Subject: Nine lifts for our sample carousel

Hello,

We are a small firm that builds laboratory analysers to order, about ten a year, each for a single laboratory. Every analyser needs an array of nine vertical lifts that raise sample holders into the carousel from below.

The carousel has 26 places on a radius of 235 mm. The lifts serve nine neighbouring places, each moving on its own. They stand on our flat deck, which we drill to your drawing. Leads apart, the array must stay between 190 and 390 mm from the carousel's centre and under 130 mm high. A parked platform's top may be at most 45 mm above the deck. The holder has a 22 mm spigot and two M3 screws on opposite corners of a 31 mm square.

Each platform carries 100 g, travels 63 mm at 50 mm/s and pushes up with 10 N, the load's weight included. It should return to a height within 0.5 mm, about 500 times a day.

Our controller has nine two-phase stepper outputs of 0.7 A a phase, from 24 V fused at 5 A. The stop button cuts that supply and shorts the motor windings. A loaded platform may then sink, but no faster than 15 mm/s, and a technician must be able to push it down by hand. The carousel turns only when all nine are down, so we need a signal from each, and a broken wire must not read as "down". A second signal near the top should show us a stuck lift.

Drips from the carousel must not land on the motors. A motor must be changeable while its lift stays on the deck. Our cover panels locate on 2.5 and 3 mm dowels. We lift the deck out by hand for cleaning, so please keep the array under 4.5 kg. We aim at 4,500 euros an array.

Kind regards

**Design reasoning**

## Nine lifts, each in a wedge of 13.85 degrees

The step is 360 / 26 = 13.85 degrees, so neighbouring platforms stand 2 × 235 × sin 6.92° = 56.7 mm apart. The wedge widens outward. At 316 mm radius it is 77 mm wide, so guide, belt and motor go outside the platform.

The moving parts weigh about 60 g, so the belt must lift 10 + 0.6 = 10.6 N. The holder sits 49.5 mm in front of the belt, which gives the guide a couple of 10 × 49.5 = 0.5 N m.

## Drive, guide and frame

| Choice | Option | At the brief's limits | Result |
|---|---|---|---|
| Drive | Screw, 2 mm lead | 1,500 rpm for 50 mm/s; locks itself | Can't be pushed down by hand |
| | Screw, 8 mm lead | 375 rpm; fits the height if the motor's shaft is the screw | The screw comes out with the motor |
| | Toothed belt | 125 rpm; can be pushed back | Chosen |
| Pinion | 20 teeth, 2 mm pitch | 0.08 N m / 6.37 mm = 12.6 N | Only 2 N left for friction and acceleration |
| | 12 teeth | 0.08 N m / 3.82 mm = 20.9 N | Chosen |
| Guide | Plain slide, 30.8 mm long | 0.5 N m / 30.8 mm = 16 N on each end; at friction 0.2 that adds 6.4 N | Eats most of the reserve |
| | Size 9 ball rail | Small drag; wipers on the block | Chosen |
| Frame | One arc for all nine | Over 470 mm between the end columns | A large, single-purpose workpiece |
| | Nine equal lifts | Ninety of each piece a year | Chosen, for the price |

The motor is a 42 mm frame, 26 mm long, with 0.08 N m running and 0.13 N m holding. It lies with its shaft pointing inward. One turn lifts 24 mm, and a full step 0.12 mm.

## A belt beside the rail

The motor's axis is 23.5 mm above the deck and the top pulley's 109.5 mm, which suits an endless belt of 98 teeth. A brass bar reaches back from the seat, passes 0.6 mm beside the guide block and enters between the two runs. A steel plate clamps three belt teeth into grooves in it. The bar tapers from 6 to 4.5 mm, which leaves 1.5 mm to the teeth of the other run.

The top pulley's bearings sit in an eccentric bush. Turning it moves the pulley up to 0.6 mm either way, until each run pulls 12 N. At the parked height 10 mm of belt lies below the bar and 174 mm runs the other way round, so the lower run stays taut up to 12 × 184 / 174 = 12.7 N. That covers 10.6 N and leaves 2.1 N for the guide's drag, which must be measured. More tension would load the motor's front bearing further.

That bearing is the tightest spot. The belt pulls 2 × 12 = 24 N at 31.5 mm from the motor's face, or 756 N mm; stalled against the lower buffer, the two runs pull 44.3 + 10.3 = 55 N. The 5 mm shaft then sees 1,730 N mm / 12.3 mm³ = 141 MPa, and its 4 mm step 55 × 10.5 / 6.3 = 92 MPa, or about 160 with the notch; even soft stainless steel yields only above 200. The front bearing is overloaded: a usual rating of 28 N at 20 mm gives 560 N mm at the face, against our 756 before any stall. Before release the motor needs a larger front bearing, rated by its maker for our load. The shaft's end is stepped down to 4 mm, because a 5 mm bore would leave the pinion only 0.27 mm under its teeth; now it has 0.77 mm.

## Keeping the centres true

The column is the backbone, and the lift stands on it alone. The rail lies against a shoulder on its front. The head rests in a rebate at its top, and a pin in the motor bracket enters a slot in its rear edge, so the belt centres return after a motor change. Two deck pins 21 mm apart set the lift's direction: the front one in a hole, the rear one in a slot with 0.5 mm of room. Bracket and side plate stay 0.5 mm clear of the deck.

Weight decides the material. A column holds about 33 cm³, so nine in steel instead of aluminium would add 33 × 5.15 × 9 = 1.5 kg and break the limit.

## Ends of travel and signals

One millimetre beyond each end of the work, the bar meets a rubber buffer, on the stop block or under the head. No metal meets.

A Hall sensor in the stop block sees a magnet in the seat's leg and reports "down". A second one, on a board behind the head, sees a magnet in the bar's tail about 6 mm before the top; its place is set, but the sensor itself isn't in the model yet. Both signals pull low. Your inputs need 1 kohm to 5 V each, so that a broken wire reads high, as "not down".

All wiring is on fixed parts, so no cable flexes. Each lift has a four-wire motor lead and a four-core ribbon, both ending in keyed plugs.

## Making ninety of each

No casting mould pays at this volume, so the solid parts are milled from bar.

| Piece | Material | Process and what it asks |
|---|---|---|
| Column | aluminium 6061-T6 | Milled from flat bar, anodised; rail face and shoulder in one clamping |
| Motor bracket, head, seat, stop block | aluminium 6061-T6 | Milled, anodised; open pockets |
| Side plate | aluminium 5052-H32 | Laser; holes made in a jig |
| Belt bar | brass C360 | Milled; magnet seat drilled in the end |
| Belt clamp | steel DC01 | Laser, blackened |
| Pulley shaft | stainless steel 303 | Turned; bearing seats ground |
| Eccentric bush | free-cutting steel 11SMnPb30 | Turned; bearing seat reamed off centre |
| Sensor board | FR4 | Etched; all components on the rear |
| Cover strip | PET | Laser; flat |

Motor, rail, belt, pulleys, bearings, magnets, sensors, buffers and dowels are bought.

## Assembly and a motor change

Rail, stop block, head and seat go on the column first. The endless belt is looped over the top pulley, the bar's tail and the pinion just before the bracket slides home. Then the belt is tensioned and clamped, and side plate, board and strip follow. The lifts are set on the deck from right to left, because each strip lies over the next one on its right.

To change a motor, take off strip, side plate and board, ease the bush and undo the bracket's two column screws. Bracket and motor leave to the rear. The belt must be tensioned again afterwards.

## Check against the brief

- **Places:** met; nine at 235 mm radius, with 6.9 mm between seats at their front corners.
- **Deck:** each column takes two 3 mm pins and two M3 screws from below; the drilling drawing is still to be made.
- **Room:** met; 214 to 350 mm from the centre (limits 190 and 390), 117.5 mm high over the dowels (limit 130).
- **Parked platform:** met, 39 mm of the 45 allowed.
- **Holder:** met; 23 mm hole and two M3 threads.
- **Payload and travel:** met; 100 g and 63 mm, plus 1 mm at each end.
- **Force and speed:** met by calculation; 20 N rated against 10.6 N, at 50 mm/s. Above 12.7 N at the bottom the lower run goes slack.
- **Height within 0.5 mm:** to be tested.
- **500 lifts a day:** to be tested, above all belt and motor bearing, once the bearing's overload is cured.
- **Supply:** met; about 9 × 0.3 = 2.7 A of the 5 A from the 24 V, and 0.7 A a phase.
- **Power cut:** to be tested. There is no brake; we expect a loaded seat to sink at under 10 mm/s. Pushing down by hand is to be tried too.
- **Signals:** met only with the 1 kohm resistors, which you have yet to confirm, and once the top sensor is added to the model. "Down" begins about 2 mm above the parked place. A core shorted to ground would still read "down". That stays open until your controller bars the carousel whenever a signal stays low as its lift rises; please tell us if it can.
- **Drips:** met for the motors, which the strips cover. The sensor boards stand above the strips and are exposed; they need a sealing coat or a hood, which the model lacks.
- **Motor change on the deck:** met.
- **Cover dowels:** met, 2.5 and 3 mm.
- **Mass:** estimated at 3.8 kg; to be weighed.
- **Price:** not costed; quotes must settle it before release. Nine equal lifts, bought drive parts and no moulds serve it; the stepped motor shaft is a special order.

design.py (build123d, millimetres) builds the pieces and their assembly, and ends with product, the parts list, where each made piece names the folder of its shop programs. Its other words: bodies: what moves as one, the first standing still; joins: how the copies of a body hold; joints: a tree, each at 0 in the pose drawn; stops: copies that meet at the end of a range; couples: gears, screws, belts and cables; cables: drawn only; order: each copy with the way it comes from, and how far; show: about six seconds of the product at work; stands: false if it is held, hung or bolted down; mounted: what a wall, door or bench holds; part_of: the larger machine; carries: the load of its use; yearly: how many are made in a year; spec: the ratings, loads, sizes and flows of such a product; drives: what moves each axis; tools: tool points with their payload. Part 1 of 2:

FILE: design.py
"""Nine belt-driven lifts on an arc, for the stations of a laboratory carousel."""

import math
from itertools import accumulate
from typing import NamedTuple

from build123d import *


# Places (_AT, and the _Y and _Z of motor, belt and pulleys) are in the frame of one lift: its origin lies on the deck
# under the seat's hole, X runs to the right, Y outward from the carousel's centre, Z up. A piece's own sizes run from its own origin.

# Array: nine neighbouring stations of a carousel with 26
LIFTS = 9
SEAT_RADIUS = 235
STATION_STEP = 360 / 26

# Metric coarse threads: pitch, tap drill, clearance hole; heads: across, high, key
PITCH = {2: 0.4, 2.5: 0.45, 3: 0.5}
TAP_DRILL = {2: 1.6, 2.5: 2.05, 3: 2.5}
CLEARANCE = {2: 2.4, 2.5: 2.9, 3: 3.4}  # ISO 273, medium
CAP_HEAD = {2: (3.8, 2, 1.5), 2.5: (4.5, 2.5, 2), 3: (5.5, 3, 2.5)}  # ISO 4762
SUNK_HEAD = {2: (4.48, 1.24, 1.3), 2.5: (5.6, 1.55, 1.5)}  # ISO 10642
LEAD_IN = 0.3
PRESS = 0.02  # holes for the m6 pins and the n6 bush are reamed so much under size
SLIP = 0.02  # play of what slides onto a pin or shaft
GLUE_GAP = 0.1
DECK_GAP = 0.5  # a lift stands on its column alone; bracket and side plate stay clear of the deck
DRILL_POINT = 118

# Motor: NEMA 17 face
MOTOR_W, MOTOR_CORNER, MOTOR_CAP = 42.3, 4, 8
MOTOR_L, ROTOR_D, AIR_GAP = 26, 22, 0.1
MOTOR_HOLES, MOTOR_THREAD, PILOT_D, PILOT_H = 31, 4.5, 22, 2
MOTOR_SHAFT_D = 5
MOTOR_SHAFT_L, MOTOR_FLAT, MOTOR_FLAT_L = 35, 0.5, 12.5  # a long shaft, which runs right through the pinion
MOTOR_Y, MOTOR_Z = 81, 23.5
LEAD_Z, LEAD_BOSS = 8, 3  # the wires leave low at the rear

# Belt and pulleys: GT2
BELT_PITCH, BELT_TEETH, PULLEY_TEETH = 2, 98, 12
BELT_W, BELT_BACK, TOOTH_W, TOOTH_H, BELT_Y = 4, 0.63, 1.2, 0.75, 49.5
PULLEY_D, GROOVE_W, GROOVE_DEPTH, TIP_R, TEETH_W = 7.13, 1.3, 0.8, 0.15, 5
FLANGE_T = 1  # a hub guides one edge of the belt, and a flange as large guides the other
CENTRES = (BELT_TEETH - PULLEY_TEETH) * BELT_PITCH / 2
PULLEY_Z = MOTOR_Z + CENTRES
PINION_HUB_D, PINION_HUB_L, PINION_SCREW = 10, 8, 3
PINION_BORE, MOTOR_STEP_R = 4, 0.3  # the shaft's end is stepped down, which leaves the pinion a rim under its teeth
PINION_L = PINION_HUB_L + TEETH_W + FLANGE_T
PINION_Y = BELT_Y + TEETH_W / 2 + PINION_HUB_L
PULLEY_HUB_D, PULLEY_HUB_L, PULLEY_SCREW = 8.5, 7, 2
PULLEY_L = PULLEY_HUB_L + TEETH_W + FLANGE_T
PULLEY_Y = BELT_Y - TEETH_W / 2 - PULLEY_HUB_L
SET_SCREW_L, SET_SCREW_KEY = 3, {2: 0.9, 3: 1.5}  # ISO 4026

# Bearings F683ZZ: the inner ring is pressed on, against a shoulder; the outer ring slides into its seat
BEARING_D, BEARING_W, BEARING_RIM_D, BEARING_RIM_T, INNER_RING_D = 7, 3, 8.1, 0.8, 4.3
BEARING_SEAT_D = BEARING_D + 0.01  # H7

# Column, from the left corner of its rail face, at the foot
COLUMN_AT = Vector(8, 37, 0)
COLUMN_T, COLUMN_W, COLUMN_H = 11.5, 28, 116
COLUMN_LOW_T, COLUMN_STEP_Z = 10.5, 76
SHOULDER_H = 1.5  # the rail's reference edge
COLUMN_REAR_Y = COLUMN_AT.Y + COLUMN_W
COLUMN_SCREW_EDGE, COLUMN_SCREW_Z = 3.5, (8.5, 37)
TOP_LINE_X = 6.5
TOP_PIN_D, TOP_PIN_L, TOP_PIN_PROUD, TOP_PIN_Y = 3, 6, 1.5, (4, 13.5)
PIN_D, PIN_L = 2.5, 10
SIDE_PIN_PROUD, SIDE_PIN_Y, SIDE_PIN_Z = 5, 5, (17, 33)
SPARE_HOLE_Y, SPARE_HOLE_Z = (8.5, 22), (79.5, 93)
NECK_HOLE_YZ = (14, 110)
KEY_D, KEY_L, KEY_PROUD, KEY_SLOT_DEPTH = 3, 8, 3, 3.5  # the bracket's pin in a slot of the rear edge sets the motor's height
DECK_SCREW_Y, DECK_PIN_Y, DECK_PIN_D = (12, 19.5), (3.5, 24.5), 3
DECK_PIN_DEPTH, DECK_SLOT_ROOM = 4, 0.5  # the rear pin stands in a slot, which takes up the error in the pins' distance
DECK_SLOT_W, DECK_SLOT_Y = DECK_PIN_D + SLIP, DECK_PIN_Y[1] - DECK_PIN_D / 2 - DECK_SLOT_ROOM

# Guide: size 9 miniature ball rail
RAIL_W, RAIL_H, RAIL_L = 9, 5.5, 115
RAIL_X, RAIL_Z0 = RAIL_W / 2, 1
RAIL_AT = COLUMN_AT + Vector(RAIL_X, 0, RAIL_Z0)
RAIL_PITCH, RAIL_END, RAIL_HOLES = 20, 7.5, 6
RAIL_HOLE_D, RAIL_SINK_D, RAIL_SINK = 3.5, 6, 3.5
RAIL_HOLE_Z = [RAIL_Z0 + RAIL_END + k * RAIL_PITCH for k in range(RAIL_HOLES)]
SLEEVE_D, SLEEVE_BORE, SLEEVE_L = 5.5, 3.2, 4  # raises the top screw's head, which keeps the bare block on the rail
BLOCK_W, BLOCK_L, BLOCK_BODY_L, BLOCK_H, BLOCK_GAP = 20, 30.8, 20.5, 10, 2.2
BLOCK_HOLES, BLOCK_THREAD = (15, 10), 3

# Travel, from the parked seat. Beyond each end of the work the belt bar meets a buffer, which gives 0.4 under the peak force.
WORK_STROKE, OVERTRAVEL = 63, 1
STROKE = WORK_STROKE + OVERTRAVEL
BUFFER_D, BUFFER_TIP_D, BUFFER_H, BUFFER_ROOM = 6, 5, 2.5, 1  # no metal meets within this room
BLOCK_Z = RAIL_HOLE_Z[-1] - (CAP_HEAD[3][0] + BLOCK_L) / 2 - BUFFER_ROOM - STROKE

# Motor bracket, from the deck under the middle of the motor face
BRACKET_AT = Vector(0, MOTOR_Y, 0)
BRACKET_X0, BRACKET_X1, BRACKET_H, BRACKET_T = -25, 23, 45, 5
PILOT_BORE = PILOT_D + 0.1
RIGHT_CHEEK_X, RIGHT_CHEEK_L = COLUMN_AT.X + COLUMN_LOW_T, 26
# a slot and a pin in the right cheek's top locate the analyser's cover
CHEEK_LINE_X = (RIGHT_CHEEK_X + BRACKET_X1) / 2
CHEEK_SLOT_Y, CHEEK_SLOT_L, CHEEK_SLOT_W, CHEEK_SLOT_DEPTH = -14, 7, 2, 2.5
CHEEK_PIN_Y, CHEEK_PIN_PROUD = -7.5, 3
LEFT_CHEEK_X, LEFT_CHEEK_T, LEFT_CHEEK_L, LEFT_CHEEK_H = -22.5, 4, 14, 40
RIB_H, RIB_W, RIB_BLEND, RIB_L = 6, 10, 5.5, MOTOR_Y - COLUMN_REAR_Y  # the column's rear edge stops on it

# Side plate, from the corner of deck and bracket; it lies flat, with its own X pointing to the rear
SIDE_L, SIDE_T, SIDE_TIP_H, SIDE_TOP_L, SIDE_CORNER = 41, 2.5, 7, 8, 1
SIDE_AT = BRACKET_AT + Vector(LEFT_CHEEK_X - SIDE_T, -BRACKET_T, 0)
SIDE_SCREW_EDGE, SIDE_SCREW_Z = 5, (6, 33)
SIDE_GAP = 0.5  # its cut edge stays clear of the bracket
LONG_PIN_L, LONG_PIN_XY = 12, (-13, 12)
LOCATOR_D, LOCATOR_BORE, LOCATOR_L, LOCATOR_XY = 5, 2.5, 6, (-35, 6)  # DIN 179

# Head, from the pulley's axis on its front face
HEAD_T, HEAD_H = 11.5, 13
HEAD_AT = Vector(0, COLUMN_REAR_Y - HEAD_T, PULLEY_Z)
HEAD_X0, HEAD_X1 = -15, COLUMN_AT.X + COLUMN_T
HEAD_STEP = 0.5  # a shoulder in its front face bears on the column's left side
HEAD_SCREW_Y, HEAD_SINK_D, HEAD_SINK = (3.4, 8.6), 4.4, 2.5  # DIN 974
PROP_W, PROP_T, PROP_L, PROP_BLEND = 5, 3, 16, 2.5  # the leg that backs the board
SLIT_W, LOCK_X = 0.8, -8.5
HEAD_PIN_X, HEAD_PIN_Z, HEAD_PIN_PROUD = -12, 3.5, 6

# Belt tensioner. A spanner on the rim behind the head turns the bush until each run pulls 12 N: 0.55 N then bends the right run by 1.
# That keeps the run under the bar taut at the working thrust, and the pull on the motor's shaft at 24 N
BUSH_BORE, BUSH_PLAY = 10, 0.03
ECCENTRIC, BUSH_RIM_D, BUSH_RIM_T, BUSH_FLATS = 0.6, 12, 1.5, 11
BUSH_RELIEF_D, BUSH_RELIEF_W, BUSH_CHAMFER = 9.8, 3, 0.2  # keeps the head's clamp off the front bearing
BUSH_Y = COLUMN_REAR_Y + BUSH_RIM_T
BUSH_L = BUSH_RIM_T + HEAD_T - BEARING_RIM_T  # the front bearing ends flush with the head
SHAFT_D, SHAFT_L, SHAFT_FLAT, SHAFT_FLAT_L = 3, 30, 0.3, 4
JOURNAL_D = SHAFT_D + 0.002  # k5
COLLAR_D, END_PLAY = 3.8, 0.1  # the collar spaces the inner rings, so that the bearings aren't drawn together
COLLAR_Z = HEAD_AT.Y - PULLEY_Y + BEARING_W
COLLAR_L = BUSH_L - 2 * (BEARING_W - BEARING_RIM_T) + END_PLAY
CLIP_GROOVE_D, CLIP_GROOVE_W, CLIP_D, CLIP_T = 2.3, 0.7, 6, 0.6  # DIN 6799
CLIP_Y = PULLEY_Y + COLLAR_Z + COLLAR_L + BEARING_W

# Seat, from the centre of its hole on top; the two small holes are those of a NEMA 17 face
SEAT_AT = Vector(0, 0, 39)
SEAT_W, SEAT_T = 45, 4
SEAT_Y0, SEAT_Y1 = -21, COLUMN_AT.Y - BLOCK_H
SEAT_HOLE_D, SEAT_HOLE_CHAMFER = 23, 1.5
SEAT_EDGE_HOLE_X, SEAT_SIDE_HOLE_Y = (-20, -7.5, 12.5), -17.5
LEG_H, LEG_HOLE_D, SEAT_SCREW_L = 24, 3.2, 6
LEG_T = SEAT_SCREW_L - BLOCK_THREAD + 0.3  # the screws end short of the bottom of the block's thread
LUG_W, LUG_L, LUG_H = 8, 11, 8

# Belt bar, from the middle of its belt side's front edge; the clamp on that side presses three teeth into its grooves
BAR_AT = Vector(-4.1, SEAT_Y1, 33.5)
BAR_W, BAR_L = 6, 33
TAIL_W, TAPER_L = 4.5, 21  # its rail side tapers toward the motor
BAR_SCREW_Y = (3, 8.5)
GRIP_Y = BELT_Y - BAR_AT.Y
CHANNEL_W, CHANNEL_DEPTH, GRIP_TEETH, GRIP_L = 4.4, 0.55, 3, 5.4
GRIP_DEPTH = CHANNEL_DEPTH + TOOTH_H + 0.3  # the tips stay clear, so that the clamp squeezes the belt between its teeth
CLAMP_L, CLAMP_T, CLAMP_HOLES, CLAMP_CORNER = 15, 1.5, 9, 1
TAIL_MAGNET_D, TAIL_MAGNET_L, TAIL_MAGNET_DEPTH = 3, 5, 4  # NdFeB N52, which gives 13 mT at the top switch

# Stop block, from the deck under its rear edge at the column. It carries the lower buffer and the home switch
STOP_AT = Vector(COLUMN_AT.X, 44.5, 0)
STOP_W, STOP_T, NOSE_W, NOSE_L = 15, 7, 9, 15
STOP_Z0, STOP_Z1 = 10, BAR_AT.Z - BAR_W / 2 - OVERTRAVEL - BUFFER_ROOM
NOSE_X = NOSE_W / 2 - STOP_W
STOP_PIN_Z, STOP_BOLT_Z, BUFFER_Y = 13, 22.5, -10.5
# The home switch sees the south pole of a magnet in the seat's leg from about 2 above the parked place down to the buffer
HOME_D, HOME_L, HOME_Z, HOME_WINDOW_D, HOME_WALL = 4, 12, 16.5, 3, 1
MAGNET_D, MAGNET_L, HOME_MAGNET_Z, HOME_MAGNET_DEPTH = 4, 3, 18.5, 2

# Sensor board, from the pulley's axis, seen from the rear
BOARD_AT = Vector(0, COLUMN_REAR_Y, PULLEY_Z)
BOARD_X0, BOARD_W, BOARD_H, BOARD_T, BOARD_NOTCH_R = -19, 34, 31.5, 1.6, 6.4
BOARD_HOLES, BOARD_HOLE_D = [(12, -4), (-9.5, -4)], 2.2
HALL_X = -BAR_AT.X - TAIL_W / 2
HALL_Y = BAR_AT.Z + WORK_STROKE - PULLEY_Z  # the top switch, which the bar's magnet trips about 6 earlier
SOCKET_XY, SOCKET_KEY_XY, SOCKET_KEY_D = (-3.5, -27), (-6.8, -26), 1.5
HOME_SOCKET_XY, HOME_SOCKET_SIZE, HOME_PLUG_SIZE, HOME_CONTACTS_SIZE = (-14, -30.5), (5, 4.25, 2.9), (5, 2, 2.8), (4, 3, 1.9)  # JST SH, 3 ways
SOCKET_SIZE, CONTACTS_SIZE, RIBBON_PLUG_SIZE = (8.6, 5, 4), (6, 2.6, 3), (8.6, 5, 5)  # Micro-MaTch, 4 ways
CONTACT_GRIP = 0.04  # the plug spreads the socket's contacts
MOTOR_PLUG_SIZE, MOTOR_PLUG_PITCH = (12.3, 7.5, 4.1), 2.5  # JST XH, 4 ways

# Cover strip, one on each lift. Its right spacer is the taller, so that its long end lies over the next lift's strip.
STRIP_T = 0.5
STRIP_OUTLINE = [(-48, 112), (-48, 83), (-40, 70), (77, 76.5), (86, 84), (86, 95), (75, 95), (75, 102), (10, 115)]
STRIP_SCREW_X, STRIP_HOLE_D = (-11, CHEEK_LINE_X), CLEARANCE[3]
STRIP_HOLES = [(x, MOTOR_Y - BRACKET_T / 2) for x in STRIP_SCREW_X]
SPACER_D, SPACER_L = 5, (6, 6.5)

# Leads. The ways are in the array's frame, from the lift to the loose plug.
WIRE_D, TWIST_PITCH, RIBBON_PITCH = 1.5, 26, 1.27
HOME_LEAD_D, LEAD_CLIP_SIZE, LEAD_CLIP_Z = 1.6, (8, 8, 3.6), 48  # behind the column
HOME_WAY = [((3, 62, 16), (0.4, 1, 0)), ((8.5, 70.5, 23), (0.4, 0.1, 1)), ((11, 68.5, 36), (0.3, -0.2, 1))]  # places and directions in the lift's frame
WIRE_COLOURS = ("red", "yellow", "white", "black")
RIBBON_COLOURS = ("#b0524a", "#c4c2bc", "#c4c2bc", "#c4c2bc")
MOTOR_WAYS = [
    [(-316, 226, 4), (-340, 260, 3), (-380, 266, 3), (-420, 277, 2.05)],
    [(-256, 300, 4), (-286, 334, 3), (-330, 325, 3), (-385, 315, 3), (-430, 303, 2.05)],
    [(-172, 350, 4), (-166, 420, 3), (-168, 487, 3), (-180, 532, 3), (-203, 580, 2.05)],
    [(-90, 385, 4), (-84, 448, 3), (-56, 470, 3), (-15, 456, 3), (66, 450, 3), (117, 460, 3), (176, 500, 3), (210, 516, 3), (250, 521, 2.05)],
    [(4, 390, 5), (30, 430, 8), (70, 452, 9), (116, 446, 8), (147, 450, 4), (195, 428, 2.05)],
    [(98, 366, 4), (128, 374, 3), (160, 372, 2.05)],
    [(186, 348, 4), (218, 388, 3), (248, 405, 3), (274, 427, 3), (311, 435, 3), (358, 453, 3), (394, 460, 2.05)],
    [(262, 290, 4), (288, 327, 3), (286, 362, 3), (255, 412, 8), (222, 468, 2.05)],
    [(316, 224, 4), (343, 250, 3), (364, 247, 3), (382, 224, 3), (418, 222, 2.05)],
]
RIBBON_WAYS = [
    [(-268, 200, 56), (-286, 238, 54), (-282, 300, 35), (-280, 370, 10), (-298, 412, 3), (-327, 436, 2.5)],
    [(-203, 260, 56), (-180, 290, 58), (-146, 328, 64), (-118, 380, 50), (-104, 430, 16), (-98, 478, 2.5)],
    [(-140, 303, 56), (-128, 345, 52), (-114, 405, 20), (-122, 458, 4), (-148, 477, 2.5)],
    [(-70, 325, 56), (-60, 365, 60), (-36, 392, 62), (-14, 365, 62), (-16, 325, 60), (-35, 292, 52), (-36, 288, 20), (-39, 320, 2.5)],
    [(18, 332, 56), (50, 348, 56), (72, 372, 42), (84, 398, 10), (100, 420, 2.5)],
    [(98, 289, 54), (110, 292, 36), (122, 325, 14), (180, 348, 12), (250, 378, 14), (280, 385, 13), (313, 380, 2.5)],
    [(172, 284, 56), (204, 300, 58), (222, 340, 60), (208, 386, 60), (158, 395, 52), (105, 425, 30), (60, 468, 14), (25, 486, 2.5)],
    [(222, 220, 60), (246, 190, 58), (264, 156, 52), (290, 146, 28), (336, 155, 6), (405, 172, 4), (440, 205, 3), (434, 232, 3), (410, 238, 2.5)],
    [(280, 168, 56), (300, 144, 57), (328, 114, 54), (365, 100, 24), (400, 108, 5), (425, 124, 2.5)],
]

# Ratings of a lift: 0.08 N m running and 0.13 N m holding, on a pitch radius of 3.82; 125 rpm
PAYLOAD_KG, THRUST = 0.1, 10
RATED_N, PEAK_N, SPEED = 20, 34, 50


class Holes(NamedTuple):
    """Equal holes: where they enter, the way they run."""

    name: str
    at: list
    way: tuple
    d: float
    depth: float
    kind: str = "drill"  # drill, flat (bottom), ream or tap
    through: bool = False
    sink: float = 0  # diameter of a 90 degree countersink
    bore: tuple = ()  # counterbore: diameter, depth

    @property
    def mouth(self):
        return self.sink or {"tap": self.d + LEAD_IN, "ream": self.d + 2 * LEAD_IN}.get(self.kind, 0)

    @property
    def drill_d(self):
        return TAP_DRILL[self.d] if self.kind == "tap" else round(self.d - 0.2 * (self.kind == "ream"), 1)

    @property
    def drill_depth(self):
        return self.depth + (3 * PITCH[self.d] if self.kind == "tap" else 0.6 * (self.kind == "ream"))

    def cutter(self):
        """The room of one hole, from the origin down."""
        r = self.d / 2
        if self.bore:
            points = [(self.bore[0] / 2, 0), (self.bore[0] / 2, -self.bore[1]), (r, -self.bore[1])]
        else:
            points = [(self.mouth / 2, 0), (r, r - self.mouth / 2)] if self.mouth else [(r, 0)]
        points.append((r, -self.depth))
        if self.through or self.kind == "flat":
            points.append((0, -self.depth))
        else:
            if self.kind != "drill":
                points += [(self.drill_d / 2, -self.depth), (self.drill_d / 2, -self.drill_depth)]
            points.append((0, -self.drill_depth - self.drill_d / 2 / math.tan(math.radians(DRILL_POINT / 2))))
        return Solid.revolve(Face(Wire.make_polygon([(x, 0, z) for x, z in [(0, 0), *points]])), 360, Axis.Z)


RIGHT, LEFT, BACK, FRONT, UP, DOWN = (1, 0, 0), (-1, 0, 0), (0, 1, 0), (0, -1, 0), (0, 0, 1), (0, 0, -1)
SIGNS = (-1, 1)

# Holes of the column
RAIL_TAPS = Holes("rail screws", [(RAIL_X, 0, z) for z in RAIL_HOLE_Z], BACK, 3, 7, "tap")
HEAD_TAPS = Holes("head screws", [(TOP_LINE_X, COLUMN_W - HEAD_T + y, COLUMN_H - HEAD_H) for y in HEAD_SCREW_Y], DOWN, 2, 6.5, "tap")
TOP_PINS = Holes("top pins", [(TOP_LINE_X, y, COLUMN_H) for y in TOP_PIN_Y], DOWN, TOP_PIN_D - PRESS, TOP_PIN_L - TOP_PIN_PROUD, "ream")
SIDE_PINS = Holes("side pins", [(COLUMN_LOW_T, SIDE_PIN_Y, z) for z in SIDE_PIN_Z], LEFT, PIN_D - PRESS, PIN_L - SIDE_PIN_PROUD, "ream")
CHEEK_TAPS = Holes("column screws", [(COLUMN_LOW_T, COLUMN_W - COLUMN_SCREW_EDGE, z) for z in COLUMN_SCREW_Z], LEFT, 2.5, COLUMN_LOW_T, "tap", True)
SPARE_TAPS = Holes("accessory holes", [(COLUMN_T, y, z) for y in SPARE_HOLE_Y for z in SPARE_HOLE_Z], LEFT, 2, COLUMN_T, "tap", True)
NECK_HOLE = Holes("accessory pin hole", [(0, *NECK_HOLE_YZ)], RIGHT, 2, 3)
STOP_LINE_Y = STOP_AT.Y - STOP_T / 2 - COLUMN_AT.Y
STOP_TAP = Holes("stop block screw", [(0, STOP_LINE_Y, STOP_BOLT_Z)], RIGHT, 3, 6, "tap")
STOP_DOWEL = Holes("stop block pin", [(0, STOP_LINE_Y, STOP_PIN_Z)], RIGHT, KEY_D + SLIP, KEY_SLOT_DEPTH, "ream")
DECK_TAPS = Holes("deck screws", [(RAIL_X, y, 0) for y in DECK_SCREW_Y], UP, 3, 7, "tap")
DECK_PIN = Holes("deck pin", [(RAIL_X, DECK_PIN_Y[0], 0)], UP, DECK_PIN_D + SLIP, DECK_PIN_DEPTH, "ream")  # for the front one of the deck's two pins ISO 2338 3 m6

# Holes of the motor bracket
MOTOR_SCREWS = Holes("motor screws", [(i * MOTOR_HOLES / 2, 0, MOTOR_Z + j * MOTOR_HOLES / 2) for i in SIGNS for j in SIGNS], FRONT, CLEARANCE[3], BRACKET_T, through=True)
COLUMN_SCREWS = Holes("column screws", [(BRACKET_X1, -RIB_L - COLUMN_SCREW_EDGE, z) for z in COLUMN_SCREW_Z], LEFT, CLEARANCE[2.5], BRACKET_X1 - RIGHT_CHEEK_X, through=True, bore=(5.5, 2.7))
SIDE_TAPS = Holes("side plate screws", [(LEFT_CHEEK_X, -BRACKET_T - SIDE_SCREW_EDGE, z) for z in SIDE_SCREW_Z], RIGHT, 2.5, LEFT_CHEEK_T, "tap", True)
STRIP_TAPS = Holes("strip screws", [(x, -BRACKET_T / 2, BRACKET_H) for x in STRIP_SCREW_X], DOWN, 3, 6.5, "tap")
CHEEK_PIN = Holes("cheek pin", [(CHEEK_LINE_X, CHEEK_PIN_Y, BRACKET_H)], DOWN, PIN_D - PRESS, PIN_L - CHEEK_PIN_PROUD, "ream")
KEY_PIN = Holes("key pin", [(RIGHT_CHEEK_X - RIB_H / 2, -RIB_L, MOTOR_Z)], BACK, KEY_D - PRESS, KEY_L - KEY_PROUD, "ream")

# Holes of the side plate
SIDE_SCREWS = Holes("side plate screws", [(-SIDE_SCREW_EDGE, z, 0) for z in SIDE_SCREW_Z], UP, CLEARANCE[2.5], SIDE_T, through=True, sink=SUNK_HEAD[2.5][0])
LONG_PIN = Holes("long pin", [(*LONG_PIN_XY, 0)], UP, PIN_D - PRESS, SIDE_T, "ream", True)
LOCATOR = Holes("locating bush", [(*LOCATOR_XY, 0)], UP, LOCATOR_D - PRESS, SIDE_T, "ream", True)

# Holes of the head
BUSH_SEAT = Holes("bush seat", [(ECCENTRIC, 0, 0)], BACK, BUSH_BORE, HEAD_T, "ream", True)
HEAD_SCREWS = Holes("head screws", [(COLUMN_AT.X + TOP_LINE_X, y, HEAD_H / 2) for y in HEAD_SCREW_Y], DOWN, CLEARANCE[2], HEAD_H, through=True, bore=(HEAD_SINK_D, HEAD_SINK))
LOCK_HOLE = Holes("lock screw", [(LOCK_X, HEAD_T / 2, HEAD_H / 2)], DOWN, CLEARANCE[2.5], HEAD_H / 2, "flat", sink=SUNK_HEAD[2.5][0])
LOCK_TAP = Holes("lock screw thread", LOCK_HOLE.at, DOWN, 2.5, HEAD_H, "tap", True)
HEAD_PIN = Holes("head pin", [(HEAD_PIN_X, 0, HEAD_PIN_Z)], BACK, PIN_D - PRESS, PIN_L - HEAD_PIN_PROUD, "ream")
BOARD_BOLT = Holes("board bolt", [(-x, 0, z) for x, z in BOARD_HOLES[:1]], BACK, CLEARANCE[2], HEAD_T, through=True)
BOARD_TAP = Holes("board screw", [(-x, HEAD_T, z) for x, z in BOARD_HOLES[1:]], FRONT, 2, 5.5, "tap")

# Holes of the seat
BLOCK_PATTERN = [(i * BLOCK_HOLES[0] / 2, j * BLOCK_HOLES[1] / 2) for i in SIGNS for j in SIGNS]
SEAT_TAPS = Holes("load screws", [(s * MOTOR_HOLES / 2, -s * MOTOR_HOLES / 2, 0) for s in SIGNS], DOWN, 3, SEAT_T, "tap", True)
EDGE_TAPS = Holes("edge holes", [(x, SEAT_Y0, -SEAT_T / 2) for x in SEAT_EDGE_HOLE_X], BACK, 2, 2.5, "tap")
FLANK_TAP = Holes("side hole", [(SEAT_W / 2, SEAT_SIDE_HOLE_Y, -SEAT_T / 2)], LEFT, 2, 2.5, "tap")
HOME_MAGNET_SEAT = Holes("magnet seat", [(STOP_AT.X + NOSE_X, SEAT_Y1, HOME_MAGNET_Z - SEAT_AT.Z)], FRONT, MAGNET_D + GLUE_GAP, HOME_MAGNET_DEPTH, "flat", sink=MAGNET_D + GLUE_GAP + 2 * LEAD_IN)
SEAT_SCREWS = Holes("block screws", [(RAIL_AT.X + x, SEAT_Y1, BLOCK_Z - SEAT_AT.Z + z) for x, z in BLOCK_PATTERN], FRONT, LEG_HOLE_D, LEG_T, through=True)
LUG_TAPS = Holes("bar screws", [(BAR_AT.X - LUG_W, SEAT_Y1 + y, BAR_AT.Z - SEAT_AT.Z) for y in BAR_SCREW_Y], RIGHT, 2, LUG_W, "tap", True)

# Holes of the belt bar
BAR_SCREWS = Holes("bar screws", [(BAR_W, y, 0) for y in BAR_SCREW_Y], LEFT, CLEARANCE[2], BAR_W, through=True, sink=4.5)
CLAMP_TAPS = Holes("clamp screws", [(0, GRIP_Y + s * CLAMP_HOLES / 2, 0) for s in SIGNS], RIGHT, 2, BAR_W, "tap", True)
MAGNET_SEAT = Holes("magnet seat", [(TAIL_W / 2, BAR_L, 0)], FRONT, TAIL_MAGNET_D + GLUE_GAP, TAIL_MAGNET_DEPTH, "flat")

# Holes of the stop block
STOP_BOLT = Holes("screw", [(0, -STOP_T / 2, STOP_BOLT_Z)], LEFT, CLEARANCE[3], STOP_W, through=True)
STOP_PIN = Holes("pin", [(0, -STOP_T / 2, STOP_PIN_Z)], LEFT, KEY_D - PRESS, KEY_L - KEY_PROUD, "ream")
HOME_SEAT = Holes("home switch", [(NOSE_X, 0, HOME_Z)], FRONT, HOME_D + GLUE_GAP, NOSE_L - HOME_WALL, "flat", sink=HOME_D + GLUE_GAP + 2 * LEAD_IN)
HOME_WINDOW = Holes("window of the home switch", HOME_SEAT.at, FRONT, HOME_WINDOW_D, NOSE_L, through=True)
BUFFER_SEAT = Holes("buffer seat", [(NOSE_X, BUFFER_Y, STOP_Z1)], DOWN, BUFFER_D + 0.2, BUFFER_H - BUFFER_ROOM, "flat")

# Hole of the eccentric bush, whose own Z is its axis
BEARING_SEAT = Holes("bearing seat", [(-ECCENTRIC, 0, BUSH_L)], DOWN, BEARING_SEAT_D, BUSH_L, "ream", True)

# Outlines, as X, Z
HEAD_OUTLINE = [
    (HEAD_X0, -HEAD_H / 2 - PROP_L), (HEAD_X0 + PROP_W, -HEAD_H / 2 - PROP_L), (HEAD_X0 + PROP_W, -HEAD_H / 2),
    (HEAD_X1, -HEAD_H / 2), (HEAD_X1, HEAD_H / 2), (HEAD_X0, HEAD_H / 2),
]
RIBBED_CHEEK = [
    (RIGHT_CHEEK_X, DECK_GAP), (BRACKET_X1, DECK_GAP), (BRACKET_X1, BRACKET_H), (RIGHT_CHEEK_X, BRACKET_H),
    (RIGHT_CHEEK_X, MOTOR_Z + RIB_W / 2), (RIGHT_CHEEK_X - RIB_H, MOTOR_Z + RIB_W / 2),
    (RIGHT_CHEEK_X - RIB_H, MOTOR_Z - RIB_W / 2), (RIGHT_CHEEK_X, MOTOR_Z - RIB_W / 2),
]
# as X, Y
BAR_OUTLINE = [(0, 0), (BAR_W, 0), (BAR_W, BAR_L - TAPER_L), (TAIL_W, BAR_L), (0, BAR_L)]
SIDE_OUTLINE = [(-SIDE_L, DECK_GAP), (-SIDE_GAP, DECK_GAP), (-SIDE_GAP, LEFT_CHEEK_H), (-SIDE_TOP_L, LEFT_CHEEK_H), (-SIDE_L, SIDE_TIP_H)]

STATIONS = [Rot(0, 0, STATION_STEP * ((LIFTS - 1) / 2 - k)) * Pos(0, SEAT_RADIUS, 0) for k in range(LIFTS)]


def point(lift, at):
    """A point of a lift, in the array's frame."""
    return [round(v, 4) for v in (STATIONS[lift] * Pos(*at)).position]


def heading(lift, way):
    """A direction of a lift, in the array's frame."""
    return [round(v, 6) for v in (STATIONS[lift] * Pos(*way)).position - STATIONS[lift].position]


def facing(at, way):
    """The place at a point whose own Z runs the given way."""
    turns = {UP: (0, 0, 0), DOWN: (180, 0, 0), BACK: (-90, 0, 0), FRONT: (90, 0, 0), RIGHT: (0, 90, 0), LEFT: (0, -90, 0)}
    return Location(at, turns[way])


def mouths(holes, inward=0.0, of=Pos()):
    """The places of a set of holes, looking out of them, so far in from their mouths; of is the place of their piece."""
    return [of * facing(at, tuple(-v for v in holes.way)) * Pos(0, 0, -inward) for at in holes.at]


def exits(holes, of):
    """The same at the far ends of through holes."""
    return [of * facing(at, holes.way) * Pos(0, 0, holes.depth) for at in holes.at]


def cutters(*sets):
    return [holes.cutter().moved(place) for holes in sets for place in mouths(holes)]


def across(y):
    """The plane that reads X, Z at this Y; it faces the front."""
    return Plane.XZ.offset(-y)


def toothed_rim():
    """The section of a GT2 pulley: round gaps and rounded tips."""
    with BuildSketch() as rim:
        Circle(PULLEY_D / 2)
        with PolarLocations((PULLEY_D + GROOVE_W) / 2 - GROOVE_DEPTH, PULLEY_TEETH):
            Circle(GROOVE_W / 2, mode=Mode.SUBTRACT)
        fillet(rim.vertices(), TIP_R)
    return rim.sketch


ON_BASE = (Align.CENTER, Align.CENTER, Align.MIN)
HANGING = (Align.CENTER, Align.CENTER, Align.MAX)


# Made pieces


def make_column():
    with BuildPart() as column:
        Box(COLUMN_T, COLUMN_W, COLUMN_H, align=Align.MIN)
        # the shoulder for the rail
        with Locations((RAIL_W, -SHOULDER_H, 0)):
            Box(COLUMN_T - RAIL_W, SHOULDER_H, COLUMN_H, align=Align.MIN)
        # the face for the bracket's cheek
        with Locations((COLUMN_LOW_T, -SHOULDER_H, 0)):
            Box(COLUMN_T - COLUMN_LOW_T, SHOULDER_H + COLUMN_W, COLUMN_STEP_Z, align=Align.MIN, mode=Mode.SUBTRACT)
        # the rebate for the head
        with Locations((COLUMN_T, COLUMN_W, COLUMN_H)):
            Box(COLUMN_T, HEAD_T - HEAD_STEP, HEAD_H, align=Align.MAX, mode=Mode.SUBTRACT)
        # the slot for the bracket's key pin
        with Locations((0, COLUMN_W, MOTOR_Z)):
            Box(COLUMN_T, KEY_SLOT_DEPTH, KEY_D + SLIP, align=(Align.MIN, Align.MAX, Align.CENTER), mode=Mode.SUBTRACT)
        chamfer(column.edges(Select.LAST).filter_by(Axis.X).group_by(Axis.Y)[-1], LEAD_IN)
        # the slot for the deck's rear pin
        with BuildSketch(across(COLUMN_W)), Locations((RAIL_X, 0)):
            SlotCenterToCenter(2 * DECK_PIN_DEPTH, DECK_SLOT_W, rotation=90)
        extrude(amount=COLUMN_W - DECK_SLOT_Y, mode=Mode.SUBTRACT)
        chamfer(column.edges(Select.LAST).filter_by(Axis.Y).group_by(Axis.Z)[0], LEAD_IN)
        add(cutters(RAIL_TAPS, HEAD_TAPS, TOP_PINS, SIDE_PINS, CHEEK_TAPS, SPARE_TAPS, NECK_HOLE, STOP_TAP, STOP_DOWEL, DECK_TAPS, DECK_PIN), mode=Mode.SUBTRACT)
    return column.part


def make_motor_bracket():
    with BuildPart() as bracket:
        with BuildSketch(Plane.XZ):
            with Locations((BRACKET_X0, DECK_GAP)):
                Rectangle(BRACKET_X1 - BRACKET_X0, BRACKET_H - DECK_GAP, align=Align.MIN)
            with Locations((0, MOTOR_Z)):
                Circle(PILOT_BORE / 2, mode=Mode.SUBTRACT)
        extrude(amount=BRACKET_T)
        chamfer(bracket.edges().filter_by(GeomType.CIRCLE).sort_by(Axis.Y)[-1], LEAD_IN)
        # the right cheek, ribbed as far as the column
        with BuildSketch(across(-BRACKET_T)) as cheek:
            Polygon(*RIBBED_CHEEK, align=None)
            fillet(cheek.vertices().group_by(Axis.X)[1].sort_by(Axis.Y)[1:3], RIB_BLEND)
        extrude(amount=RIB_L - BRACKET_T)
        with Locations((RIGHT_CHEEK_X, -RIGHT_CHEEK_L, DECK_GAP)):
            Box(BRACKET_X1 - RIGHT_CHEEK_X, RIGHT_CHEEK_L - RIB_L, BRACKET_H - DECK_GAP, align=Align.MIN)
        # the slot in its top
        with BuildSketch(Plane.XY.offset(BRACKET_H)), Locations((CHEEK_LINE_X, CHEEK_SLOT_Y)):
            SlotOverall(CHEEK_SLOT_L, CHEEK_SLOT_W, rotation=90)
        extrude(amount=-CHEEK_SLOT_DEPTH, mode=Mode.SUBTRACT)
        # the left cheek
        with Locations((LEFT_CHEEK_X, -LEFT_CHEEK_L, DECK_GAP)):
            Box(LEFT_CHEEK_T, LEFT_CHEEK_L, LEFT_CHEEK_H - DECK_GAP, align=Align.MIN)
        add(cutters(MOTOR_SCREWS, COLUMN_SCREWS, SIDE_TAPS, STRIP_TAPS, CHEEK_PIN, KEY_PIN), mode=Mode.SUBTRACT)
    return bracket.part


def make_stop_block():
    with BuildPart() as block:
        # the foot lies on the column, and the nose passes beside the guide block
        with BuildSketch(Plane.XY.offset(STOP_Z0)), Locations((-STOP_W, 0)):
            Rectangle(STOP_W, STOP_T, align=(Align.MIN, Align.MAX))
            Rectangle(NOSE_W, NOSE_L, align=(Align.MIN, Align.MAX))
        extrude(amount=STOP_Z1 - STOP_Z0)
        add(cutters(STOP_BOLT, STOP_PIN, HOME_SEAT, HOME_WINDOW, BUFFER_SEAT), mode=Mode.SUBTRACT)
    return block.part


def make_head():
    with BuildPart() as head:
        with BuildSketch(across(HEAD_T)) as outline:
            Polygon(*HEAD_OUTLINE, align=None)
            fillet(outline.vertices().group_by(Axis.X)[1].sort_by(Axis.Y)[-1], PROP_BLEND)
        extrude(amount=HEAD_T)
        # the leg is thinned from the front
        with Locations((HEAD_X0, 0, -HEAD_H / 2 - PROP_L)):
            Box(2 * PROP_W, HEAD_T - PROP_T, PROP_L, align=Align.MIN, mode=Mode.SUBTRACT)
        # the step that sets it against the column
        with Locations((COLUMN_AT.X, 0, 0)):
            Box(COLUMN_T, HEAD_STEP, HEAD_H, align=(Align.MIN, Align.MIN, Align.CENTER), mode=Mode.SUBTRACT)
        add(cutters(BUSH_SEAT, HEAD_SCREWS, LOCK_HOLE, LOCK_TAP, HEAD_PIN, BOARD_BOLT, BOARD_TAP), mode=Mode.SUBTRACT)
        # the bush goes in from the rear
        chamfer(head.edges().filter_by(GeomType.CIRCLE).group_by(Axis.Y)[-1].sort_by(SortBy.RADIUS)[-1], LEAD_IN)
        # the slit that lets the lock screw close the bore on the bush
        Box(-HEAD_X0, HEAD_T, SLIT_W, align=(Align.MAX, Align.MIN, Align.CENTER), mode=Mode.SUBTRACT)
    return head.part


def make_seat():
    with BuildPart() as seat:
        with BuildSketch():
            with Locations((0, SEAT_Y0)):
                Rectangle(SEAT_W, SEAT_Y1 - SEAT_Y0, align=(Align.CENTER, Align.MIN))
            Circle(SEAT_HOLE_D / 2, mode=Mode.SUBTRACT)
        extrude(amount=-SEAT_T)
        chamfer(seat.edges().filter_by(GeomType.CIRCLE).sort_by(Axis.Z)[-1], SEAT_HOLE_CHAMFER)
        # the leg for the guide block
        with Locations((0, SEAT_Y1, 0)):
            Box(SEAT_W, LEG_T, LEG_H, align=(Align.CENTER, Align.MAX, Align.MAX))
        # the lug for the belt bar
        with Locations((BAR_AT.X, SEAT_Y1, 0)):
            Box(LUG_W, LUG_L, LUG_H, align=(Align.MAX, Align.MIN, Align.MAX))
        add(cutters(SEAT_TAPS, EDGE_TAPS, FLANK_TAP, SEAT_SCREWS, LUG_TAPS, HOME_MAGNET_SEAT), mode=Mode.SUBTRACT)
    return seat.part


def make_side_plate():
    with BuildPart() as plate:
        with BuildSketch() as outline:
            Polygon(*SIDE_OUTLINE, align=None)
            fillet(outline.vertices(), SIDE_CORNER)
        extrude(amount=SIDE_T)
        add(cutters(SIDE_SCREWS, LONG_PIN, LOCATOR), mode=Mode.SUBTRACT)
    return plate.part


def make_belt_bar():
    with BuildPart() as bar:
        with BuildSketch():
            Polygon(*BAR_OUTLINE, align=None)
        extrude(amount=BAR_W / 2, both=True)
        # a channel for the belt's back, and grooves for its teeth
        with BuildSketch(Plane.YZ), Locations((GRIP_Y, 0)):
            Rectangle(CHANNEL_W, BAR_W)
        extrude(amount=CHANNEL_DEPTH, mode=Mode.SUBTRACT)
        with BuildSketch(Plane.YZ), Locations((GRIP_Y, 0)), GridLocations(0, BELT_PITCH, 1, GRIP_TEETH):
            SlotOverall(GRIP_L, GROOVE_W)
        extrude(amount=GRIP_DEPTH, mode=Mode.SUBTRACT)
        add(cutters(BAR_SCREWS, CLAMP_TAPS, MAGNET_SEAT), mode=Mode.SUBTRACT)
    return bar.part


def make_belt_clamp():
    with BuildPart() as clamp:
        with BuildSketch():
            RectangleRounded(BAR_W, CLAMP_L, CLAMP_CORNER)
            with GridLocations(0, CLAMP_HOLES, 1, 2):
                Circle(CLEARANCE[2] / 2, mode=Mode.SUBTRACT)
        extrude(amount=CLAMP_T)
    return clamp.part


def make_eccentric_bush():
    with BuildPart() as bush:
        # its nose is relieved over the front bearing
        Cylinder(BUSH_RELIEF_D / 2, BUSH_L, align=ON_BASE)
        chamfer(bush.edges().sort_by(Axis.Z)[-1], BUSH_CHAMFER)
        Cylinder((BUSH_BORE - BUSH_PLAY) / 2, BUSH_L - BUSH_RELIEF_W, align=ON_BASE)
        # the rim, with flats for a spanner
        with BuildSketch():
            Circle(BUSH_RIM_D / 2)
            Rectangle(BUSH_RIM_D + 1, BUSH_FLATS, mode=Mode.INTERSECT)
        extrude(amount=BUSH_RIM_T)
        add(cutters(BEARING_SEAT), mode=Mode.SUBTRACT)
        chamfer(bush.faces().sort_by(Axis.Z)[0].inner_wires()[0].edges(), LEAD_IN)
    return bush.part


def make_pulley_shaft():
    with BuildPart() as shaft:
        Cylinder((SHAFT_D - SLIP) / 2, SHAFT_L, align=ON_BASE)
        with Locations((0, 0, PULLEY_L)):
            Cylinder(JOURNAL_D / 2, SHAFT_L - PULLEY_L, align=ON_BASE)
        with Locations((0, 0, COLLAR_Z)):
            Cylinder(COLLAR_D / 2, COLLAR_L, align=ON_BASE)
        ends = shaft.edges().filter_by(GeomType.CIRCLE).sort_by(Axis.Z)
        chamfer([ends[0], ends[-1]], LEAD_IN)
        # the clip's groove
        with BuildSketch(Plane.XY.offset(CLIP_Y - PULLEY_Y)):
            Circle(SHAFT_D)
            Circle(CLIP_GROOVE_D / 2, mode=Mode.SUBTRACT)
        extrude(amount=CLIP_GROOVE_W, mode=Mode.SUBTRACT)
        # the set screw's flat
        with Locations((0, SHAFT_FLAT - SHAFT_D, PULLEY_HUB_L / 2)):
            Box(SHAFT_D, SHAFT_D, SHAFT_FLAT_L, mode=Mode.SUBTRACT)
    return shaft.part


def make_sensor_board():
    with BuildPart() as board:
        with BuildSketch():
            with Locations((BOARD_X0, -BOARD_H)):
                Rectangle(BOARD_W, BOARD_H, align=Align.MIN)
            with Locations((-ECCENTRIC, 0)):
                Circle(BOARD_NOTCH_R, mode=Mode.SUBTRACT)
            with Locations(*BOARD_HOLES):
                Circle(BOARD_HOLE_D / 2, mode=Mode.SUBTRACT)
            with Locations(SOCKET_KEY_XY):
                Circle(SOCKET_KEY_D / 2, mode=Mode.SUBTRACT)
        extrude(amount=BOARD_T)
    return board.part


def make_cover_strip():
    with BuildPart() as strip:
        with BuildSketch():
            Polygon(*STRIP_OUTLINE, align=None)
            with Locations(*STRIP_HOLES):
                Circle(STRIP_HOLE_D / 2, mode=Mode.SUBTRACT)
        extrude(amount=STRIP_T)
    return strip.part


# Bought pieces


def make_motor_stator():
    """Its face lies on Z = 0, with the shaft along +Z."""
    with BuildPart() as stator:
        for top, length, corner in ((0, MOTOR_L, MOTOR_CORNER + 2), (0, MOTOR_CAP, MOTOR_CORNER), (MOTOR_CAP - MOTOR_L, MOTOR_CAP, MOTOR_CORNER)):
            with BuildSketch(Plane.XY.offset(top)) as section:
                Rectangle(MOTOR_W, MOTOR_W)
                chamfer(section.vertices(), corner)
            extrude(amount=-length)
        Cylinder(PILOT_D / 2, PILOT_H, align=ON_BASE)
        with Locations((0, LEAD_Z - MOTOR_Z, -MOTOR_L)):
            Box(10, 6, LEAD_BOSS, align=HANGING)
        # the room of the rotor and its shaft
        Cylinder(4.5, PILOT_H, align=ON_BASE, mode=Mode.SUBTRACT)
        Cylinder(MOTOR_SHAFT_D / 2 + 0.01, MOTOR_L, align=HANGING, mode=Mode.SUBTRACT)
        with Locations((0, 0, -MOTOR_L / 2)):
            Cylinder(ROTOR_D / 2 + AIR_GAP, MOTOR_L - 2 * (MOTOR_CAP - AIR_GAP), mode=Mode.SUBTRACT)
        with GridLocations(MOTOR_HOLES, MOTOR_HOLES, 2, 2):
            Cylinder(1.5, MOTOR_THREAD, align=HANGING, mode=Mode.SUBTRACT)
    return stator.part


def make_motor_rotor():
    with BuildPart() as rotor:
        # the shaft, and its thinner end for the pinion
        with Locations((0, 0, MOTOR_SHAFT_L - PINION_L)):
            Cylinder(MOTOR_SHAFT_D / 2 - 0.01, MOTOR_SHAFT_L - PINION_L + MOTOR_L - 1, align=HANGING)
            Cylinder((PINION_BORE - SLIP) / 2, PINION_L, align=ON_BASE)
        fillet(rotor.edges().filter_by(GeomType.CIRCLE).group_by(Axis.Z)[1].sort_by(SortBy.RADIUS)[0], MOTOR_STEP_R)
        chamfer(rotor.edges().sort_by(Axis.Z)[-1], LEAD_IN)
        with Locations((0, 0, -MOTOR_L / 2)):
            Cylinder(ROTOR_D / 2, MOTOR_L - 2 * MOTOR_CAP)
        with Locations((0, PINION_BORE - MOTOR_FLAT, MOTOR_SHAFT_L)):
            Box(PINION_BORE, PINION_BORE, MOTOR_FLAT_L, align=HANGING, mode=Mode.SUBTRACT)
    return rotor.part


def rail_section(play=0.0):
    """The rail with its two ball tracks; it lies on Y = 0 and stands toward -Y."""
    with BuildSketch() as section:
        Rectangle(RAIL_W + 2 * play, RAIL_H + play, align=(Align.CENTER, Align.MAX))
        chamfer(section.vertices().group_by(Axis.Y)[0], LEAD_IN)
        with Locations(*[(s * RAIL_W / 2, 1.8 - RAIL_H) for s in SIGNS]):
            Circle(0.8 - play, mode=Mode.SUBTRACT)
    return section.sketch


def make_rail():
    section = rail_section()
    with BuildPart() as rail:
        extrude(section, amount=RAIL_L)
        with Locations(*[facing((0, -RAIL_H, z - RAIL_Z0), FRONT) for z in RAIL_HOLE_Z]):
            CounterBoreHole(RAIL_HOLE_D / 2, RAIL_SINK_D / 2, RAIL_SINK)
    return rail.part


def make_guide_block():
    section = rail_section(0.02)
    with BuildPart() as block:
        with Locations((0, -BLOCK_GAP, 0)):
            Box(BLOCK_W, BLOCK_H - BLOCK_GAP, BLOCK_BODY_L, align=(Align.CENTER, Align.MAX, Align.CENTER))
            # end caps with their grease holes
            Box(BLOCK_W - 0.4, BLOCK_H - BLOCK_GAP - 0.3, BLOCK_L, align=(Align.CENTER, Align.MAX, Align.CENTER))
        with Locations(*[(0, 2.2 - BLOCK_H, s * BLOCK_L / 2) for s in SIGNS]):
            Cylinder(0.8, 3, mode=Mode.SUBTRACT)
        extrude(section, amount=BLOCK_L, both=True, mode=Mode.SUBTRACT)
        with Locations(across(-BLOCK_H)), GridLocations(*BLOCK_HOLES, 2, 2):
            Cylinder(1.5, BLOCK_THREAD, align=HANGING, mode=Mode.SUBTRACT)
    return block.part


def make_belt():
    """Its origin lies on the lower pulley's axis."""
    r, step = PULLEY_D / 2, 360 / PULLEY_TEETH
    runs = [(s * r, k * BELT_PITCH) for s in SIGNS for k in range(round(CENTRES / BELT_PITCH) + 1)]
    with BuildPart() as belt:
        with BuildSketch(Plane.XZ):
            with Locations(*runs):
                SlotOverall(2 * TOOTH_H, TOOTH_W)
            for z, start in ((0, 180), (CENTRES, 0)):
                with Locations((0, z)), PolarLocations(r, PULLEY_TEETH // 2 - 1, start + step, 180 - step):
                    SlotOverall(2 * TOOTH_H, TOOTH_W)
            with Locations((0, CENTRES / 2)):
                back = SlotCenterToCenter(CENTRES, PULLEY_D + 2 * BELT_BACK, rotation=90, mode=Mode.INTERSECT)
                inside = SlotCenterToCenter(CENTRES, PULLEY_D, rotation=90, mode=Mode.PRIVATE)
            add(back - inside)
        extrude(amount=BELT_W / 2, both=True)
    return belt.part


def make_pulley(hub_d, hub_l, bore, screw):
    """The hub's end lies on Z = 0, and its set screw faces -Y."""
    rim = toothed_rim()
    with BuildPart() as pulley:
        Cylinder(hub_d / 2, hub_l, align=ON_BASE)
        chamfer(pulley.edges().sort_by(Axis.Z)[0], LEAD_IN)
        extrude(rim, amount=hub_l + TEETH_W)
        with Locations((0, 0, hub_l + TEETH_W)):
            Cylinder(hub_d / 2, FLANGE_T, align=ON_BASE)
        Hole(bore / 2)
        chamfer(pulley.edges(Select.LAST).filter_by(GeomType.CIRCLE), LEAD_IN)
        with Locations(facing((0, 0, hub_l / 2), FRONT)):
            Cylinder(screw / 2, hub_d, align=ON_BASE, mode=Mode.SUBTRACT)
    return pulley.part


def make_bearing_outer_ring():
    """The flange's inner face lies on Z = 0, with the flange above it."""
    with BuildPart() as ring:
        with Locations((0, 0, BEARING_RIM_T)):
            Cylinder(BEARING_D / 2, BEARING_W, align=HANGING)
        Cylinder(BEARING_RIM_D / 2, BEARING_RIM_T, align=ON_BASE)
        Hole(INNER_RING_D / 2 + 0.02)
        # the shields lie back from both faces
        with Locations((0, 0, BEARING_RIM_T), (0, 0, BEARING_RIM_T - BEARING_W)):
            Cylinder(3.15, 0.6, mode=Mode.SUBTRACT)
    return ring.part


def make_sleeve(outer, bore, length):
    with BuildPart() as sleeve:
        Cylinder(outer / 2, length, align=ON_BASE)
        Hole(bore / 2)
    return sleeve.part


def make_pin(d, length):
    with BuildPart() as pin:
        Cylinder(d / 2, length, align=ON_BASE)
        chamfer(pin.edges().filter_by(GeomType.CIRCLE), min(d, length) / 10)
    return pin.part


def make_cap_screw(d, length):
    wide, high, key = CAP_HEAD[d]
    with BuildPart() as screw:
        Cylinder(wide / 2, high, align=ON_BASE)
        Cylinder(d / 2, length, align=HANGING)
        rims = screw.edges().filter_by(GeomType.CIRCLE).sort_by(Axis.Z)
        chamfer([rims[0], rims[-1]], d / 10)
        with BuildSketch(Plane.XY.offset(high)):
            RegularPolygon(key / 2, 6, major_radius=False)
        extrude(amount=-0.55 * high, mode=Mode.SUBTRACT)
    return screw.part

def make_sunk_screw(d, length):
    wide, high, key = SUNK_HEAD[d]
    with BuildPart() as screw:
        Cylinder(d / 2, length, align=HANGING)
        chamfer(screw.edges().sort_by(Axis.Z)[0], d / 10)
        Cone(d / 2, wide / 2, high, align=HANGING)
        with BuildSketch():
            RegularPolygon(key / 2, 6, major_radius=False)
        extrude(amount=-0.7 * high, mode=Mode.SUBTRACT)
    return screw.part


def make_set_screw(d):
    with BuildPart() as screw:
        Cylinder(d / 2, SET_SCREW_L, align=HANGING)
        chamfer(screw.edges().sort_by(Axis.Z)[0], d / 8)
        with BuildSketch():
            RegularPolygon(SET_SCREW_KEY[d] / 2, 6, major_radius=False)
        extrude(amount=-1, mode=Mode.SUBTRACT)
    return screw.part


def make_board_nut():
    with BuildPart() as nut:
        with BuildSketch():
            RegularPolygon(2, 6, major_radius=False)
            Circle(1, mode=Mode.SUBTRACT)
        extrude(amount=1.6)
    return nut.part


def make_clip():
    with BuildPart() as clip:
        with BuildSketch():
            Circle(CLIP_D / 2)
            Circle(CLIP_GROOVE_D / 2, mode=Mode.SUBTRACT)
            Rectangle(CLIP_D, 1.95, align=(Align.MIN, Align.CENTER), mode=Mode.SUBTRACT)
        extrude(amount=CLIP_T)
    return clip.part


def make_board_socket():
    with BuildPart() as socket:
        Box(*SOCKET_SIZE, align=ON_BASE)
        with Locations((0, 0, SOCKET_SIZE[2])):
            Box(*CONTACTS_SIZE, align=HANGING, mode=Mode.SUBTRACT)
    return socket.part


def make_ribbon_plug():
    """The ribbon runs through it along Y; the contacts point down."""
    wide, thick, long = CONTACTS_SIZE
    with BuildPart() as plug:
        Box(*RIBBON_PLUG_SIZE, align=ON_BASE)
        Box(wide, thick + CONTACT_GRIP, long, align=HANGING)
    return plug.part


def make_home_socket():
    """The origin lies on the board, under the middle of its mouth, which faces -Y."""
    with BuildPart() as socket:
        Box(*HOME_SOCKET_SIZE, align=(Align.CENTER, Align.MIN, Align.MIN))
        with Locations((0, 0, HOME_SOCKET_SIZE[2] / 2)):
            Box(*HOME_CONTACTS_SIZE, align=(Align.CENTER, Align.MIN, Align.CENTER), mode=Mode.SUBTRACT)
    return socket.part


def make_home_plug():
    """The contacts point along +Y."""
    wide, long, thick = HOME_CONTACTS_SIZE
    with BuildPart() as plug:
        Box(*HOME_PLUG_SIZE, align=(Align.CENTER, Align.MAX, Align.CENTER))
        Box(wide, long, thick + CONTACT_GRIP, align=(Align.CENTER, Align.MIN, Align.CENTER))
    return plug.part


def make_lead_clip():
    """It sticks on by its base; the lead snaps in from above, and runs along Y."""
    wide, long, high = LEAD_CLIP_SIZE
    with BuildPart() as clip:
        with BuildSketch(Plane.XZ):
            Rectangle(wide, 0.8, align=(Align.CENTER, Align.MIN))
            with Locations((0, high / 2)):
                Rectangle(high, high)
                Circle(HOME_LEAD_D / 2, mode=Mode.SUBTRACT)
                Rectangle(0.75 * HOME_LEAD_D, high, align=(Align.CENTER, Align.MIN), mode=Mode.SUBTRACT)
        extrude(amount=long / 2, both=True)
    return clip.part


def make_buffer():
    """It sticks on at Z = 0, and points down."""
    with BuildPart() as buffer:
        Cone(BUFFER_TIP_D / 2, BUFFER_D / 2, BUFFER_H, align=HANGING)
    return buffer.part


def make_motor_plug():
    """The wires enter at the origin, along +Y."""
    wide, long, high = MOTOR_PLUG_SIZE
    with BuildPart() as plug:
        Box(wide - 1.6, long, high, align=(Align.CENTER, Align.MIN, Align.CENTER))
        Box(wide, 1, high, align=(Align.CENTER, Align.MIN, Align.CENTER))
        # keying ribs and contact mouths
        with Locations((0, long / 2, high / 2)), GridLocations(3 * MOTOR_PLUG_PITCH, 0, 2, 1):
            Box(0.8, long, 0.7, align=ON_BASE)
        with Locations((0, long, 0)), GridLocations(MOTOR_PLUG_PITCH, 0, 4, 1):
            Box(1, 8, 1, mode=Mode.SUBTRACT)
    return plug.part


# Leads

BOARD_PLACE = Plane(BOARD_AT, LEFT, BACK).location
SOCKET_PLACE = BOARD_PLACE * Pos(*SOCKET_XY, BOARD_T)
PLUG_PLACE = SOCKET_PLACE * Pos(0, 0, SOCKET_SIZE[2])
HOME_SOCKET_PLACE = BOARD_PLACE * Pos(*HOME_SOCKET_XY, BOARD_T)
HOME_PLUG_PLACE = HOME_SOCKET_PLACE * Pos(0, 0, HOME_SOCKET_SIZE[2] / 2)
HOME_PLACE = mouths(HOME_SEAT, HOME_SEAT.depth, Location(STOP_AT))[0]
LEAD_CLIP_PLACE = facing((-HOME_SOCKET_XY[0], COLUMN_REAR_Y, LEAD_CLIP_Z), BACK)
TWIST_R = WIRE_D / math.sqrt(2)


def last_heading(way):
    return Vector(way[-1][0] - way[-2][0], way[-1][1] - way[-2][1]).normalized()


def lead_end(way):
    """The place at the loose end of a lead, with Y running on from it."""
    on = last_heading(way)
    return Pos(*way[-1]) * Rot(0, 0, math.degrees(math.atan2(-on.X, on.Y)))


def along_lead(lift, start, leaving, way, step):
    """Even steps along a lead: length so far, place, direction, and the level direction across it."""
    points = [Vector(point(lift, start)), *map(Vector, way)]
    chords = [0, *accumulate((b - a).length for a, b in zip(points, points[1:]))]
    curve = Edge.make_spline(points, [Vector(heading(lift, leaving)), last_heading(way)], parameters=chords, scale=False)
    count, side = round(curve.length / step), Vector(heading(lift, RIGHT))
    for k in range(count + 1):
        ahead = curve.tangent_at(k / count)
        level = ahead.cross(Vector(UP))
        side = side + level * math.copysign(2, level.dot(side))
        side = (side - ahead * side.dot(ahead)).normalized()
        yield curve.length * k / count, curve.position_at(k / count), ahead, side


def cable(d, colour, through):
    return {"d": d, "finish": f"{colour} plastic", "through": [["frame", [round(v, 2) for v in at], [round(v, 3) for v in way.normalized()]] for at, way in through]}


def motor_lead(lift):
    """Four twisted wires, which fan out into the plug."""
    steps = list(along_lead(lift, (0, MOTOR_Y + MOTOR_L + LEAD_BOSS, LEAD_Z), BACK, MOTOR_WAYS[lift], TWIST_PITCH / 4))
    wires = []
    for n, colour in enumerate(WIRE_COLOURS):
        through = []
        for run, at, ahead, side in steps[:-2]:
            out = side.rotate(Axis((0, 0, 0), ahead), 360 * run / TWIST_PITCH + 90 * n) * TWIST_R
            through.append((at + out, ahead + ahead.cross(out) * (math.tau / TWIST_PITCH)))
        _, at, ahead, side = steps[-1]
        wires.append(cable(WIRE_D, colour, [*through, (at + side * (n - 1.5) * MOTOR_PLUG_PITCH, ahead)]))
    return wires


def sensor_ribbon(lift):
    """Four cores side by side, from the plug on the board."""
    start = (PLUG_PLACE * Pos(0, -RIBBON_PLUG_SIZE[1] / 2, RIBBON_PLUG_SIZE[2] / 2)).position
    steps = list(along_lead(lift, start, DOWN, RIBBON_WAYS[lift], 12))
    return [cable(RIBBON_PITCH, colour, [(at + side * (1.5 - n) * RIBBON_PITCH, ahead) for _, at, ahead, side in steps]) for n, colour in enumerate(RIBBON_COLOURS)]


def home_lead(lift):
    """Three cores in one sheath: under the pinion, round the column, and up through the clip to the board."""
    way = [
        ((HOME_PLACE * Pos(0, 0, HOME_L)).position, BACK), *HOME_WAY,
        *[((LEAD_CLIP_PLACE * Pos(0, -s * LEAD_CLIP_SIZE[1] / 2, LEAD_CLIP_SIZE[2] / 2)).position, UP) for s in SIGNS],
        ((HOME_PLUG_PLACE * Pos(0, -HOME_PLUG_SIZE[1], 0)).position, UP),
    ]
    return [cable(HOME_LEAD_D, "black", [(point(lift, at), Vector(heading(lift, ahead))) for at, ahead in way])]


def in_each_lift(piece, *places):
    return [station * place * piece for station in STATIONS for place in places or [Pos()]]


if __name__ == "__main__":
    bracket, column, head, seat, bar, stop_block = map(Location, (BRACKET_AT, COLUMN_AT, HEAD_AT, SEAT_AT, BAR_AT, STOP_AT))
    side_plate = Plane(SIDE_AT, BACK, RIGHT).location
    low_spacer, tall_spacer = (Vector(x, 0, BRACKET_H + length) for x, length in zip(STRIP_SCREW_X, SPACER_L))
    slope = tall_spacer - low_spacer
    strip = Plane(low_spacer, slope, slope.cross(Vector(BACK))).location * Pos(-STRIP_SCREW_X[0], 0, 0)
    spacers = mouths(STRIP_TAPS, 0, bracket)
    motor = facing((0, MOTOR_Y, MOTOR_Z), FRONT)
    # the shaft's flat and the pinion's set screw face left
    rotor, pinion = motor * Rot(0, 0, 90), facing((0, PINION_Y, MOTOR_Z), FRONT) * Rot(0, 0, -90)
    pulley = facing((0, PULLEY_Y, PULLEY_Z), BACK)
    bearings = [facing((0, BUSH_Y - BUSH_L, PULLEY_Z), FRONT), facing((0, CLIP_Y - BEARING_RIM_T, PULLEY_Z), BACK)]
